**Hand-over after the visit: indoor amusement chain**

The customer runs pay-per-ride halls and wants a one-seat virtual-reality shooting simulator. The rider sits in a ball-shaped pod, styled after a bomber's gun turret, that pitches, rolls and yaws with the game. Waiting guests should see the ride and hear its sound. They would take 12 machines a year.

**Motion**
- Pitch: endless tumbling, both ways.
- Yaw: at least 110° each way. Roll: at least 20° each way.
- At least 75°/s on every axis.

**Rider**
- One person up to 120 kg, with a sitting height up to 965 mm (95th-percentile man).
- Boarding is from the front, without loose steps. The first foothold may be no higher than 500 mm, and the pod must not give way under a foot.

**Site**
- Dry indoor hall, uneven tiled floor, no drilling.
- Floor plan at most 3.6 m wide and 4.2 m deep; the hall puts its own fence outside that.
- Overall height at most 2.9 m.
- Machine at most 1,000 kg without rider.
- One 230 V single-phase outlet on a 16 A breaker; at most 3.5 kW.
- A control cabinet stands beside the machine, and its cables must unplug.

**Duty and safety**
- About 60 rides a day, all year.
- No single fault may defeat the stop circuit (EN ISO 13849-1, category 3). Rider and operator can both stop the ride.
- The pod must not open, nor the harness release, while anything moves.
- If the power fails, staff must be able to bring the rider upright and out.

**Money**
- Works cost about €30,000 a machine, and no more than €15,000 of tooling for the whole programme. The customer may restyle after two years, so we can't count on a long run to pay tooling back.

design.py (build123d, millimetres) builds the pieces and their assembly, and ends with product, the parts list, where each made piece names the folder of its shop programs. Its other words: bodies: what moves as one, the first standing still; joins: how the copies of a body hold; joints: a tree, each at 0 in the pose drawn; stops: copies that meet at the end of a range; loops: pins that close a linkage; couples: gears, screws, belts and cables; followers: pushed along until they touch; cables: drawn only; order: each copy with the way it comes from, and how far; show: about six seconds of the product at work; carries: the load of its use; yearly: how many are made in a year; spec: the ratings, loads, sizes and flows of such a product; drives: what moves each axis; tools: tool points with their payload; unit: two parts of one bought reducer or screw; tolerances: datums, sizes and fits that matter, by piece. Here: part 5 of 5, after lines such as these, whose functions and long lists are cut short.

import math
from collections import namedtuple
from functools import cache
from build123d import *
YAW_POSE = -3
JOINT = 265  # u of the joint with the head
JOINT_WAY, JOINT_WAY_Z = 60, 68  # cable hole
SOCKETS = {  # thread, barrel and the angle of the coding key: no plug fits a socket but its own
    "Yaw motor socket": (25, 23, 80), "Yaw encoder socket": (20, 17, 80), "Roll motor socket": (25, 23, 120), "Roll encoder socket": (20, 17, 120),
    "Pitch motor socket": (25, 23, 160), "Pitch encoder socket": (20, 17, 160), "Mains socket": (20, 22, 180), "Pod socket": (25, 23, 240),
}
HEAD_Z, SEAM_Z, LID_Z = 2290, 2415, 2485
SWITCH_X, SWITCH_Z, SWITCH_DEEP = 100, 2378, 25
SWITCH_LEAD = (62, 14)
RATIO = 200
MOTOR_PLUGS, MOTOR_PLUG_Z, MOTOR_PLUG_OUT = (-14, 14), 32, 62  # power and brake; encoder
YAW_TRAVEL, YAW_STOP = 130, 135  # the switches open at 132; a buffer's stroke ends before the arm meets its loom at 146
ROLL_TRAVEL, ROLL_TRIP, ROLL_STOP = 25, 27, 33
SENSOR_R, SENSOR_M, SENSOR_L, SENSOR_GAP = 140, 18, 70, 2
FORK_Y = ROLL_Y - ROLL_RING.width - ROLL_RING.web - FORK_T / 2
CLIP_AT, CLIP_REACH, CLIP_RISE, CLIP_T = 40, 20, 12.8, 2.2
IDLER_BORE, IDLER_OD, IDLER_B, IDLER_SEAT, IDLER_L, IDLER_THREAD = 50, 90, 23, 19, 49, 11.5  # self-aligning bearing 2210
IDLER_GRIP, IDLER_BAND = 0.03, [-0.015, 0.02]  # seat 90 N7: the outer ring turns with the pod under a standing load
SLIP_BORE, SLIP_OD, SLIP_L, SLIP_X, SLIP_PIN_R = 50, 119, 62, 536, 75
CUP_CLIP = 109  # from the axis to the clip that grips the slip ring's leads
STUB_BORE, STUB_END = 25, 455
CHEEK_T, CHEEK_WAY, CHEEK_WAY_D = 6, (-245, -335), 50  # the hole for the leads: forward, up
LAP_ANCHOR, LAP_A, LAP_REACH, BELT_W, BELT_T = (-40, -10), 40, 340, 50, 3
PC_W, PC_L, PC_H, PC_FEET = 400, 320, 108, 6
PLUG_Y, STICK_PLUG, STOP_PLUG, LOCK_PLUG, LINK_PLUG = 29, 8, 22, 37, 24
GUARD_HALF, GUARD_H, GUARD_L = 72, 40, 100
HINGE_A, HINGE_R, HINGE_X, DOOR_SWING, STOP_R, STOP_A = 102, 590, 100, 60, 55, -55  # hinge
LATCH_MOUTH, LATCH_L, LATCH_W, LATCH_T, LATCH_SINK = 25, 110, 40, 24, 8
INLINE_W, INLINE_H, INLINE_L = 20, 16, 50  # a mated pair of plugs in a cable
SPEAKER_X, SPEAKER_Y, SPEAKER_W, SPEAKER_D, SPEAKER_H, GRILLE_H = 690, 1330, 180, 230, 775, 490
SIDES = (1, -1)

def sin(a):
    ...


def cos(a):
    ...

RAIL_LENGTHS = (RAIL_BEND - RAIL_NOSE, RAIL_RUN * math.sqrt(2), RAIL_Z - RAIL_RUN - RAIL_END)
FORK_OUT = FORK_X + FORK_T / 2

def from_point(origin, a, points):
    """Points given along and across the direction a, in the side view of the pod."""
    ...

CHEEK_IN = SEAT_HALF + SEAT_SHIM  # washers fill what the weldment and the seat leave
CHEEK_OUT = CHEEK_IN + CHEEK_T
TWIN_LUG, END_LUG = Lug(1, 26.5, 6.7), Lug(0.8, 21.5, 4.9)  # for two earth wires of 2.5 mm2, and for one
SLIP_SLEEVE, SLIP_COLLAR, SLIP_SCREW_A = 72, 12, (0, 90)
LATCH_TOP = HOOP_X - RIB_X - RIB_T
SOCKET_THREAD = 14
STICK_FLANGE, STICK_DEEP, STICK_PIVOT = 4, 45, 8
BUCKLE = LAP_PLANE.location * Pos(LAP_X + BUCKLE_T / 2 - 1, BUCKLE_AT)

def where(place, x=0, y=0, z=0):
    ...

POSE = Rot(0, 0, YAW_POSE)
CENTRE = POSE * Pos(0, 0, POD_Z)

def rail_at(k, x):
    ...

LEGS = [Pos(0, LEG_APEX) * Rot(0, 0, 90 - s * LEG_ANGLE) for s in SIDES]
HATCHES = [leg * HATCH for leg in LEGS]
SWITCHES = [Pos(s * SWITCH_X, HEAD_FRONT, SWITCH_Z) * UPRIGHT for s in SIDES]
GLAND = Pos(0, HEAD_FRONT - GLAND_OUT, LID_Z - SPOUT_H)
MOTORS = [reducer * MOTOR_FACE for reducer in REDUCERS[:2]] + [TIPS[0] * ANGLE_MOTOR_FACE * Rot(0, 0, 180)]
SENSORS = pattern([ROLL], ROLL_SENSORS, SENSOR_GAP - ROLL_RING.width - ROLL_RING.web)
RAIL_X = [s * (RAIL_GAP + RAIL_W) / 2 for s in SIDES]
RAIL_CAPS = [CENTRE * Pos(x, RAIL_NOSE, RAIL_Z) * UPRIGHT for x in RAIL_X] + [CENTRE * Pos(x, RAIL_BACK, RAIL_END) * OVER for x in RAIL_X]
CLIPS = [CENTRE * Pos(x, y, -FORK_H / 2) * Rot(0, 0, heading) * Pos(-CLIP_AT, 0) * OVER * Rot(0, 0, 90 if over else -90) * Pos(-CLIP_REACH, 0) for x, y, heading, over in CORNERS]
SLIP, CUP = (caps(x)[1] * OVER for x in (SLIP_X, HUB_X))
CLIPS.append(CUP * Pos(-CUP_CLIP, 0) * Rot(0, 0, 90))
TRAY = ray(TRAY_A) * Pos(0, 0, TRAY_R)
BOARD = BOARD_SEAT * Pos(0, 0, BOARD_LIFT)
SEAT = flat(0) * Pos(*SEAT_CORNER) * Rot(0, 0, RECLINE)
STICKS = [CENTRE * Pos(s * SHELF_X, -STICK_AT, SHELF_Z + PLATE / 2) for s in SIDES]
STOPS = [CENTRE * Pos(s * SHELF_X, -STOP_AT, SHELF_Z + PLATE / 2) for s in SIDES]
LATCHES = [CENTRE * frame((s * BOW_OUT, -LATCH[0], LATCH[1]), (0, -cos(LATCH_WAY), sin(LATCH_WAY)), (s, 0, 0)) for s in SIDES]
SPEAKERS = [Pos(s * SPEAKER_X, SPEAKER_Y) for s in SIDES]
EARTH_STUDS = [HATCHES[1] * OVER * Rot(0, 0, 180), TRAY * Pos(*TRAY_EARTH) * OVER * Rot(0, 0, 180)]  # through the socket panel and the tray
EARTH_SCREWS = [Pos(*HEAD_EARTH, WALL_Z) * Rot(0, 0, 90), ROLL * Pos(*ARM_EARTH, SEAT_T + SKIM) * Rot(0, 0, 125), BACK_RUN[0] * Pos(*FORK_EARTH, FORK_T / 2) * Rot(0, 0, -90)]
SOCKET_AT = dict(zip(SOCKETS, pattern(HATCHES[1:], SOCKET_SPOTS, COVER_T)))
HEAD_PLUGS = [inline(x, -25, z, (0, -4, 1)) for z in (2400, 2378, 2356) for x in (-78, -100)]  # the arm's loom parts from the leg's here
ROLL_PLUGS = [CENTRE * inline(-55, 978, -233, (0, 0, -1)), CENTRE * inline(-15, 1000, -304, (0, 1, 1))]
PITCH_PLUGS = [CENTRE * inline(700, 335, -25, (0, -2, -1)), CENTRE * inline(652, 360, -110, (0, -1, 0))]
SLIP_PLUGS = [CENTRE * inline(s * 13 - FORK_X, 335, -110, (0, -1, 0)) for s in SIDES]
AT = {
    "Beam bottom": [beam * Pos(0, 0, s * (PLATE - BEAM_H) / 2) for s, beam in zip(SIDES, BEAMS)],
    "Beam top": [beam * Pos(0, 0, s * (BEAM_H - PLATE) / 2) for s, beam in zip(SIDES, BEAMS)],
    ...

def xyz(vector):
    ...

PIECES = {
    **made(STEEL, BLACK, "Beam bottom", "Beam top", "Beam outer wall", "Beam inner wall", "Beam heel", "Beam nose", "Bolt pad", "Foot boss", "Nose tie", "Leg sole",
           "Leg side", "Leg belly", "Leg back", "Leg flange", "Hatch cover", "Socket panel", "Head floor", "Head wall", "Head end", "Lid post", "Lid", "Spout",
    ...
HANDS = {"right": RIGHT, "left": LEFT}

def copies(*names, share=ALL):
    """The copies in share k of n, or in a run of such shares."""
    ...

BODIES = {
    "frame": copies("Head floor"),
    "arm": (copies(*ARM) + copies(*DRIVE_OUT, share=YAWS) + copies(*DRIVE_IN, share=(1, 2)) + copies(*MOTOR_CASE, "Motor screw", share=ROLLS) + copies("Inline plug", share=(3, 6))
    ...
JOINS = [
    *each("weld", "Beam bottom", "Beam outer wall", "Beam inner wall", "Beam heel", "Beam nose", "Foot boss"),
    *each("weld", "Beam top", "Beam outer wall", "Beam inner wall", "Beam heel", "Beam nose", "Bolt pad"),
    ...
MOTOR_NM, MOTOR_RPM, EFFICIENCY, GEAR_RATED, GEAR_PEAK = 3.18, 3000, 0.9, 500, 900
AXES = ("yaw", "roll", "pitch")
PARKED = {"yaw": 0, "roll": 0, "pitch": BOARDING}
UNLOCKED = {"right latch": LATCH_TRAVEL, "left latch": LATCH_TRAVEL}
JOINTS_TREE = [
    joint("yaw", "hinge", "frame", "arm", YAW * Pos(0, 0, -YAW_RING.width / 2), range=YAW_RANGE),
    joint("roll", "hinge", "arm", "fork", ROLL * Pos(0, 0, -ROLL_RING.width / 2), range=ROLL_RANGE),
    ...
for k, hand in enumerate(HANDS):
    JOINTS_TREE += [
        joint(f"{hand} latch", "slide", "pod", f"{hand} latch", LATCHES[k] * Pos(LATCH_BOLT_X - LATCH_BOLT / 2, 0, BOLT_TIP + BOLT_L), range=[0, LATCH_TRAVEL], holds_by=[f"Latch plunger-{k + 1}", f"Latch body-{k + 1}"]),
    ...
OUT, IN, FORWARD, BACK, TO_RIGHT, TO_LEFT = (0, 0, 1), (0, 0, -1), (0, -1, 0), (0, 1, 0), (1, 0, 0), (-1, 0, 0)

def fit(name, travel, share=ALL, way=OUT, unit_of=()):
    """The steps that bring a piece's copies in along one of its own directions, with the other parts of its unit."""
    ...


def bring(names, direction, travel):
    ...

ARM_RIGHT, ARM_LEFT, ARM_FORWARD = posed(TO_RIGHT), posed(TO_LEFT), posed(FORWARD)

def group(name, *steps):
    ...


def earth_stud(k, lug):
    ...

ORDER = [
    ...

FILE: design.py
    *group("socket panel", fit("Socket panel", 10), *[fit(name, 20) for name in (*SOCKETS, "Socket nut", "Small socket nut")], earth_stud(0, "Earth lug-1")),
    *bring(["@socket panel"], Plane(HATCHES[1]).z_dir, 40),
    *fit("Hatch cover", 20),
    *fit("Hatch screw", 20),
    *fit("Wing screw", 20),
    *fit("Speaker", 150, way=OUT, unit_of=("Speaker grille",)),
]

# ---------------------------------------------------------------- the product: cables


def on(body, place, *points):
    return [(body, where(place, *point)) for point in points]


def ways(run):
    """At each point, the tangent of the arc through it and its neighbours."""
    steps = [b[1] - a[1] for a, b in zip(run, run[1:])]
    return [(a / a.dot(a) + b / b.dot(b)).normalized() for a, b in zip(steps[:1] + steps, steps + steps[-1:])]


def strand(run, r, a):
    """One cable of a loom, r from its middle at the angle a."""
    side, out = Vector(0.6, 0, 0.8), []
    for (body, point), way in zip(run, ways(run)):
        side = (side - way * side.dot(way)).normalized()
        out.append((body, point + side * (r * cos(a)) + way.cross(side) * (r * sin(a))))
    return out


def cable(d, *runs, finish="black rubber"):
    run = [spot for part in runs for spot in part]
    return {"d": d, "finish": finish, "through": [[body, [round(c, 1) for c in point], [round(c, 3) for c in way]] for (body, point), way in zip(run, ways(run))]}


def from_socket(name):
    return on("frame", SOCKET_AT[name + " socket"], (0, 0, -SOCKET_THREAD), (0, 0, -45))


def into_plug(body, plug, aside=0):
    return on(body, plug, (aside, 0, -INLINE_L / 2 - 15), (aside, 0, -INLINE_L / 2))


def from_plug(body, plug, aside=0):
    return on(body, plug, (aside, 0, INLINE_L / 2), (aside, 0, INLINE_L / 2 + 15))


def to_motor(body, motor, plug):
    return on(body, MOTORS[motor], (MOTOR_PLUGS[plug], MOTOR_PLUG_OUT + 25, MOTOR_PLUG_Z), (MOTOR_PLUGS[plug], MOTOR_PLUG_OUT, MOTOR_PLUG_Z))


WORLD = Pos(0, 0, 0)
WAY_Z = HEAD_Z + JOINT_WAY_Z
UP_LEG = on("frame", LEGS[1], (2560, 0, 400), (2400, 0, 540), (1500, 0, 1390), (648, 0, 2200), (470, 0, 2340), (340, 0, WAY_Z), (JOINT - 25, 0, WAY_Z))
THROUGH_HEAD = on("frame", WORLD, (-48, -112, 2415), (-10, -138, 2438), (0, -162, 2443), (0, -184, 2443)) + on("frame", GLAND, (0, 0, 12), (0, 0, 0), (0, 0, -36), (0, -3, -75))
YAW_LOOP = (on("frame", WORLD, (-14, -300, 2178), (-32, -375, 2007), (-52, -362, 1912), (-72, -290, 1935)) + on("arm", POSE, (-88, -232, 2060), (-99, -222, 2165))
            + on("arm", RAIL_CAPS[1], (0, 0, 25), (0, 0, 0)))
DOWN_ARM = [spot for k, length in enumerate(RAIL_LENGTHS) for spot in on("arm", rail_at(k, RAIL_X[1]), (30, 0), (110, 0), (length - 110, 0), (length - 30, 0))]
DOWN_ARM += on("arm", rail_at(2, RAIL_X[1]), (RAIL_LENGTHS[2] + 30, 0))
ROLL_LOOP = on("arm", POSE, (-90, 1020, 850), (-70, 1050, 700), (-45, 975, 580)) + on("fork", POSE, (-15, 860, 620), (0, 805, 770), (0, 835, 920))
TO_ROLL = THROUGH_HEAD + YAW_LOOP + DOWN_ARM
TO_FORK = TO_ROLL + ROLL_LOOP
POWER, SIGNAL, LEAD, LOOM, WRAP = 8.5, 6.5, 4, 8.6, 30


def under_fork(k, lift):
    run = on("fork", POSE, (SIDES[k] * 80, FORK_Y, 990 - lift))
    for clip in (CLIPS[k], CLIPS[k + 2]):
        run += sorted(on("fork", clip, (0, -20, CLIP_RISE + lift), (0, 20, CLIP_RISE + lift)), key=lambda spot: (spot[1] - run[-1][1]).length)
    return run


def to_slip_ring(s):
    axle = on("fork", CENTRE * Pos(0, s * 4.5), (-700, 215, -112), (-750, 110, -70), (-745, 15, -8), (-FORK_OUT - 20, 0, 0), (-FORK_OUT, 0, 0), (-STUB_END - 20, 0, 0), (-STUB_END, 0, 0))
    return axle + on("fork", CENTRE, (-429, s * 7, 18), (-424, s * 30, 56), (-445, s * 68, 42), (-462, s * 65, 9), (SLIP_L + SLIP_COLLAR / 2 - SLIP_X, s * SLIP_SLEEVE / 2, 0))


def in_pod(*points):
    return [("pod", where(CENTRE, x, -forward, up)) for x, (forward, up) in points]


def from_slip_ring(aside, lift):
    low = CLIP_RISE + lift
    return on("pod", CUP, (-SLIP_OD / 2, aside, low + 11), (-80, aside, low + 6), (10 - CUP_CLIP, aside, low), (-10 - CUP_CLIP, aside, low), (-155, aside, low + 30), (-195, 3 * aside, 110 + 2 * lift), (-245, 6 * aside, 180 + 2 * lift))


def from_board(x, end=1):
    return on("pod", BOARD, (x, end * PLUG_Y, 7), (x, end * (PLUG_Y + 8), 20), (x, end * (GUARD_L / 2 + 15), 22))


def from_lug(body, place, size=TWIN_LUG):
    return on(body, place, (size.reach, 0, size.sleeve / 2 + 0.2), (size.reach + 14, 0, 6))


def earth(*runs):
    return cable(LEAD, *runs, finish="#8db600 rubber")


def through_cheek(s, k):
    spot = from_point(CHEEK_WAY, 60 * k, [(12, 0)])[0]
    return in_pod((s * (CHEEK_IN - 20), spot), (s * (CHEEK_OUT + 15), spot))


def to_shelf(s, k):
    up = 8 * (k - 1)
    return in_pod((s * 150, (-232, -372 + up))) + through_cheek(s, k - 1) + in_pod((s * 302, (-165, -360 + up)), (s * 305, (60, -380 + up)))


def loom(k):
    """The kth cable of the loom, from its plug in the head to the foot of the arm or on to the fork."""
    return from_plug("frame", HEAD_PLUGS[k]) + strand(TO_ROLL if k < 2 else TO_FORK, LOOM, 60 * k)


# Supply, all from the control cabinet (left out), which has the isolator, a 16 A breaker with residual-current trip, three 220 V servo drives (5.5 A, limited to 8.6 A for the reducers' sake, and to 2.6 kW together),
# a fused 24 V 5 A supply, the safety relay with a standstill monitor, the contactors and the speakers' amplifier.
# Motor sockets: each drive to its motor, 4 x 1.5 mm2 with a pair for the brake (24 V, 0.5 A, from the drive's brake output).
# Encoder sockets: the absolute encoders to the same drives, 5 V 0.2 A. Yaw's also takes both limit switches, and roll's both roll sensors (24 V), to the safety relay.
# Mains socket: 230 V, fused at 6 A, through the slip ring to the computer. Its earth has a ring of its own to the pod's stud, and a wire of 2.5 mm2 to studs on panel, head, arm and fork.
# Pod socket, all through the slip ring: 24 V 0.1 A and the unlock line (24 V 0.6 A), each fused at 1 A, two stop channels to the pod board, and Ethernet to the computer,
# which sends the motion to the controller, the sound to the amplifier and the video to the spectators' screen.
# The board makes 5 V for both joysticks, reads them, and reports to the computer's RS-485 port.
# Each stop channel runs in copper through both stop buttons, both door locks, the buckle and the brakes' key switch, back to the safety relay, which watches for crossed channels, takes the drives' torque off
# and drops the brakes; so do the limit switches, the roll sensors, the operator's stop button and the gate of the fence round the machine, which are left out with the cabinet.
# The unlock line frees door and buckle. It has power only with the brakes on and the pod standing in its boarding pose.
# After a power cut a key switch with a battery frees one brake at a time. Only this switch shorts that motor, through 2 ohm a phase,
# so the loaded pod sinks upright at about 12 degrees a second, and the fork no further than its buffers.
# Its key shares a welded ring with those of door and buckle, and comes out only at off, which opens both stop channels and leaves every brake set.
# Door and buckle must be locked again before a brake is freed again; a bar against forgetting that is still to be designed.
# The rider's headset with its lead to the computer is left out
LOOM_CABLES = (("Roll motor", POWER), ("Roll encoder", SIGNAL), ("Pitch motor", POWER), ("Pitch encoder", SIGNAL), ("Mains", POWER), ("Pod", POWER))
CABLES = [
    cable(POWER, from_socket("Yaw motor"), strand(UP_LEG, 17.5, 30), on("frame", WORLD, (-75, 105, 2385), (-28, 125, 2428)), to_motor("frame", 0, 0)),
    cable(SIGNAL, from_socket("Yaw encoder"), strand(UP_LEG, 17.5, 90), on("frame", WORLD, (-60, 110, 2375), (8, 110, 2425)), to_motor("frame", 0, 1)),
    *[cable(d, from_socket(name), strand(UP_LEG, LOOM, 60 * k), into_plug("frame", HEAD_PLUGS[k])) for k, (name, d) in enumerate(LOOM_CABLES)],
    cable(POWER, loom(0), into_plug("arm", ROLL_PLUGS[0])),
    cable(SIGNAL, loom(1), on("arm", POSE, (-85, 950, 900), (-58, 910, 815), (-25, 925, 757)), into_plug("arm", ROLL_PLUGS[1])),
    cable(POWER, loom(2), under_fork(0, 4.4), on("fork", POSE, (678, 398, 1002), (712, 390, 1008), (742, 422, 1028), (732, 446, 1074), (708, 416, 1103)), into_plug("fork", PITCH_PLUGS[0])),
    cable(SIGNAL, loom(3), under_fork(0, -4.4), into_plug("fork", PITCH_PLUGS[1])),
    *[cable(POWER, loom(4 + k), under_fork(1, s * 4.4), into_plug("fork", SLIP_PLUGS[k])) for k, s in enumerate(SIDES)],
    cable(WRAP, THROUGH_HEAD[-2:], YAW_LOOP[:-1]),
    cable(WRAP, ROLL_LOOP),
    cable(POWER, from_plug("arm", ROLL_PLUGS[0]), on("arm", POSE, (-48, 1022, 792), (-25, 1066, 850)), to_motor("arm", 1, 0)),
    cable(SIGNAL, from_plug("arm", ROLL_PLUGS[1]), on("arm", POSE, (8, 1064, 900)), to_motor("arm", 1, 1)),
    *[cable(LEAD, from_plug("arm", ROLL_PLUGS[1], s * 6), on("arm", POSE, (s * 25 - 5, 1030, 900)), on("arm", sensor, (0, 12, SENSOR_L + 45), (0, 0, SENSOR_L + 15), (0, 0, SENSOR_L))) for s, sensor in zip(SIDES, SENSORS)],
    cable(POWER, from_plug("fork", PITCH_PLUGS[0]), on("fork", POSE, (735, 220, 995), (800, 130, 960)), to_motor("fork", 2, 0)),
    cable(SIGNAL, from_plug("fork", PITCH_PLUGS[1]), on("fork", POSE, (725, 225, 982), (810, 140, 950)), to_motor("fork", 2, 1)),
    *[cable(POWER, from_plug("fork", SLIP_PLUGS[k]), to_slip_ring(s)) for k, s in enumerate(SIDES)],
    *[cable(LEAD, from_socket("Yaw encoder"), strand(UP_LEG, 17.5, 240 + s * 30), on("frame", WORLD, (-98, 30, 2335), (-80, -70, 2338)) + on("frame", WORLD, (30, -100, 2370)) * (s > 0),
            on("frame", SWITCHES[k] * Pos(s * (SWITCH_LEAD[0] - SWITCH_X), SWITCH_LEAD[1]), (0, 0, -45), (0, 0, -10), (0, 0, 1), (s * 12, 0, SWITCH_DEEP / 2), (s * (SWITCH_X - SWITCH_LEAD[0] - 15), 0, SWITCH_DEEP / 2)))
      for k, s in enumerate(SIDES)],
    *[cable(d, from_slip_ring(*spot), on("pod", TRAY, (-315, y - 15, -60), (-290, y, 42), (-240, y, 64), (4 - PC_W / 2, y, 64))) for d, spot, y in ((POWER, (-4.8, 0), 45), (SIGNAL, (6.2, -1.4), 110))],
    cable(SIGNAL, from_slip_ring(3.2, 5), through_cheek(-1, 3)[::-1], on("pod", BOARD, (130, -70, 52), (60, -95, 30)), from_board(LINK_PLUG, -1)[::-1]),
    cable(LEAD, from_board(-LINK_PLUG, -1), on("pod", BOARD, (-60, -95, 30), (-130, -70, 48)), through_cheek(1, 3), on("pod", TRAY, (295, 70, -10), (280, 75, 50), (240, 75, 64), (PC_W / 2 - 4, 75, 64))),
    *[cable(LEAD, from_board(-s * STICK_PLUG), to_shelf(s, 1), on("pod", STICKS[k], (0, 25, -80), (0, 0, -62), (0, 0, -STICK_DEEP))) for k, s in enumerate(SIDES)],
    *[cable(LEAD, from_board(-s * STOP_PLUG), to_shelf(s, 2), on("pod", STOPS[k], (s * 20, 85, -62), (s * 5, 42, -41), (s * 5, 19, -38))) for k, s in enumerate(SIDES)],
    *[cable(LEAD, from_board(-s * LOCK_PLUG), to_shelf(s, 0), in_pod((s * 345, (170, -360))), on("pod", LATCHES[k] * Pos(LATCH_MOUTH + LATCH_L, 0, LATCH_TOP - LATCH_T / 2), (30, 0), (0, 0))) for k, s in enumerate(SIDES)],
    cable(LEAD, from_board(0, -1), on("pod", BOARD, (45, -105, 40), (130, -80, 62)), through_cheek(-1, 2), in_pod((-290, (-150, -320))), on("pod", SEAT * BUCKLE, (0, -20, BELT_W / 2 + 35), (0, -20, BELT_W / 2 + 3))),
    earth(from_socket("Mains"), on("frame", HATCHES[1], (40, -5, -60), (-62, 0, -35)), from_lug("frame", EARTH_STUDS[0])[::-1]),
    earth(from_lug("frame", EARTH_STUDS[0]), strand(UP_LEG, 17.5, 150), on("frame", WORLD, (-132, 35, 2335)), from_lug("frame", EARTH_SCREWS[0])[::-1]),
    earth(from_lug("frame", EARTH_SCREWS[0]), on("frame", WORLD, (-134, 2, 2345), (-134, -30, 2390), (-100, -95, 2420)), TO_ROLL, on("arm", POSE, (-85, 960, 905)), from_lug("arm", EARTH_SCREWS[1])[::-1]),
    earth(from_lug("arm", EARTH_SCREWS[1]), on("arm", POSE, (-75, 975, 895)), ROLL_LOOP, from_lug("fork", EARTH_SCREWS[2], END_LUG)[::-1]),
    earth(from_slip_ring(1.4, -6.6), through_cheek(-1, 4)[::-1], on("pod", TRAY, (-195, 118, -28)), from_lug("pod", EARTH_STUDS[1], END_LUG)[::-1]),
    cable(SIGNAL, on("frame", SPEAKERS[0], (0, SPEAKER_D / 2, 60), (0, 160, 45), (-90, 200, 8), (-300, 200, 8)), on("frame", SPEAKERS[1], (300, 200, 8), (110, 200, 8), (20, 160, 45), (20, SPEAKER_D / 2, 60))),
]

product = {
    "name": "Ball-turret VR motion simulator",
    "yearly": 12,
    "pieces": PIECES,
    "bodies": BODIES,
    "joins": JOINS,
    "joints": JOINTS_TREE,
    "stops": [{"joint": "door", "at": 0, "between": ["Door bow-1", "Door buffer-1"]}, {"joint": "door", "at": DOOR_SWING, "between": ["Door stop screw-1", "Hood lug-1"]},
              *[{"joint": "yaw", "at": s * YAW_STOP - YAW_POSE, "between": ["Yaw dog-1", buffer]} for s, buffer in zip(SIDES, copies("Yaw buffer"))],
              *[{"joint": "roll", "at": s * ROLL_STOP, "between": [peg, buffer]} for s, peg, buffer in zip(SIDES, copies("Roll peg")[::-1], copies("Roll buffer"))]],
    "loops": [{"between": [f"{hand} spring rod", "pod"], "at": xyz(rod.position), "axis": xyz(ARM_RIGHT)} for hand, rod in zip(HANDS, AT["Gas spring rod"])],
    "couples": [{"follows": f"{axis} rotor", "drive": axis, "ratio": RATIO, "between": pair, "unit": True}
                for axis, pair in zip(AXES, (["Reducer input-1", "Reducer output-1"], ["Reducer input-2", "Reducer output-2"], ["Angle reducer input-1", "Angle reducer output-1"]))],
    "followers": [{"joint": f"{hand} limit", "between": [f"Limit switch plunger-{k + 1}", "Yaw cam-1"], "toward": -1} for k, hand in enumerate(HANDS)],
    "drives": [{"joint": axis, "by": [f"Servo stator-{k + 1}", f"Servo rotor-{k + 1}"], "rated": min(GEAR_RATED, round(MOTOR_NM * RATIO * EFFICIENCY)), "peak": GEAR_PEAK,
                "speed": MOTOR_RPM * 6 // RATIO, "brake": True} for k, axis in enumerate(AXES)],
    "tools": [{"on": "Seat-1", "at": xyz(where(CENTRE, 0, -10, -115)), "payload_kg": 120}],
    "carries": [{"on": ["Seat-1"], "newtons": 1200}],
    "tolerances": {"Idler housing": {"features": [{"at": [0, 0, IDLER_SEAT + IDLER_B / 2], "size": IDLER_BAND}]}},
    "cables": CABLES,
    "order": ORDER,
    "show": [
        {"move": PARKED, "seconds": 0.4},
        {"move": {**PARKED, **UNLOCKED}, "seconds": 0.1},
        {"move": {**PARKED, "door": DOOR_SWING}, "seconds": 0.8},
        {"move": {**PARKED, "door": 0}, "seconds": 0.8},
        {"move": {**PARKED, "right latch": 0, "left latch": 0}, "seconds": 0.1},
        {"move": {"yaw": -90, "roll": 0, "pitch": -85}, "seconds": 1.3},
        {"move": {"yaw": 20, "roll": ROLL_TRAVEL, "pitch": -195}, "seconds": 1.3},
        {"move": {"yaw": 95, "roll": -ROLL_TRAVEL, "pitch": -275}, "seconds": 1},
        {"move": {"yaw": 0, "roll": 0, "pitch": -360}, "seconds": 1.1},
    ],
    "spec": {"grams": 758000, "volts": 230, "watts": 3500},
}
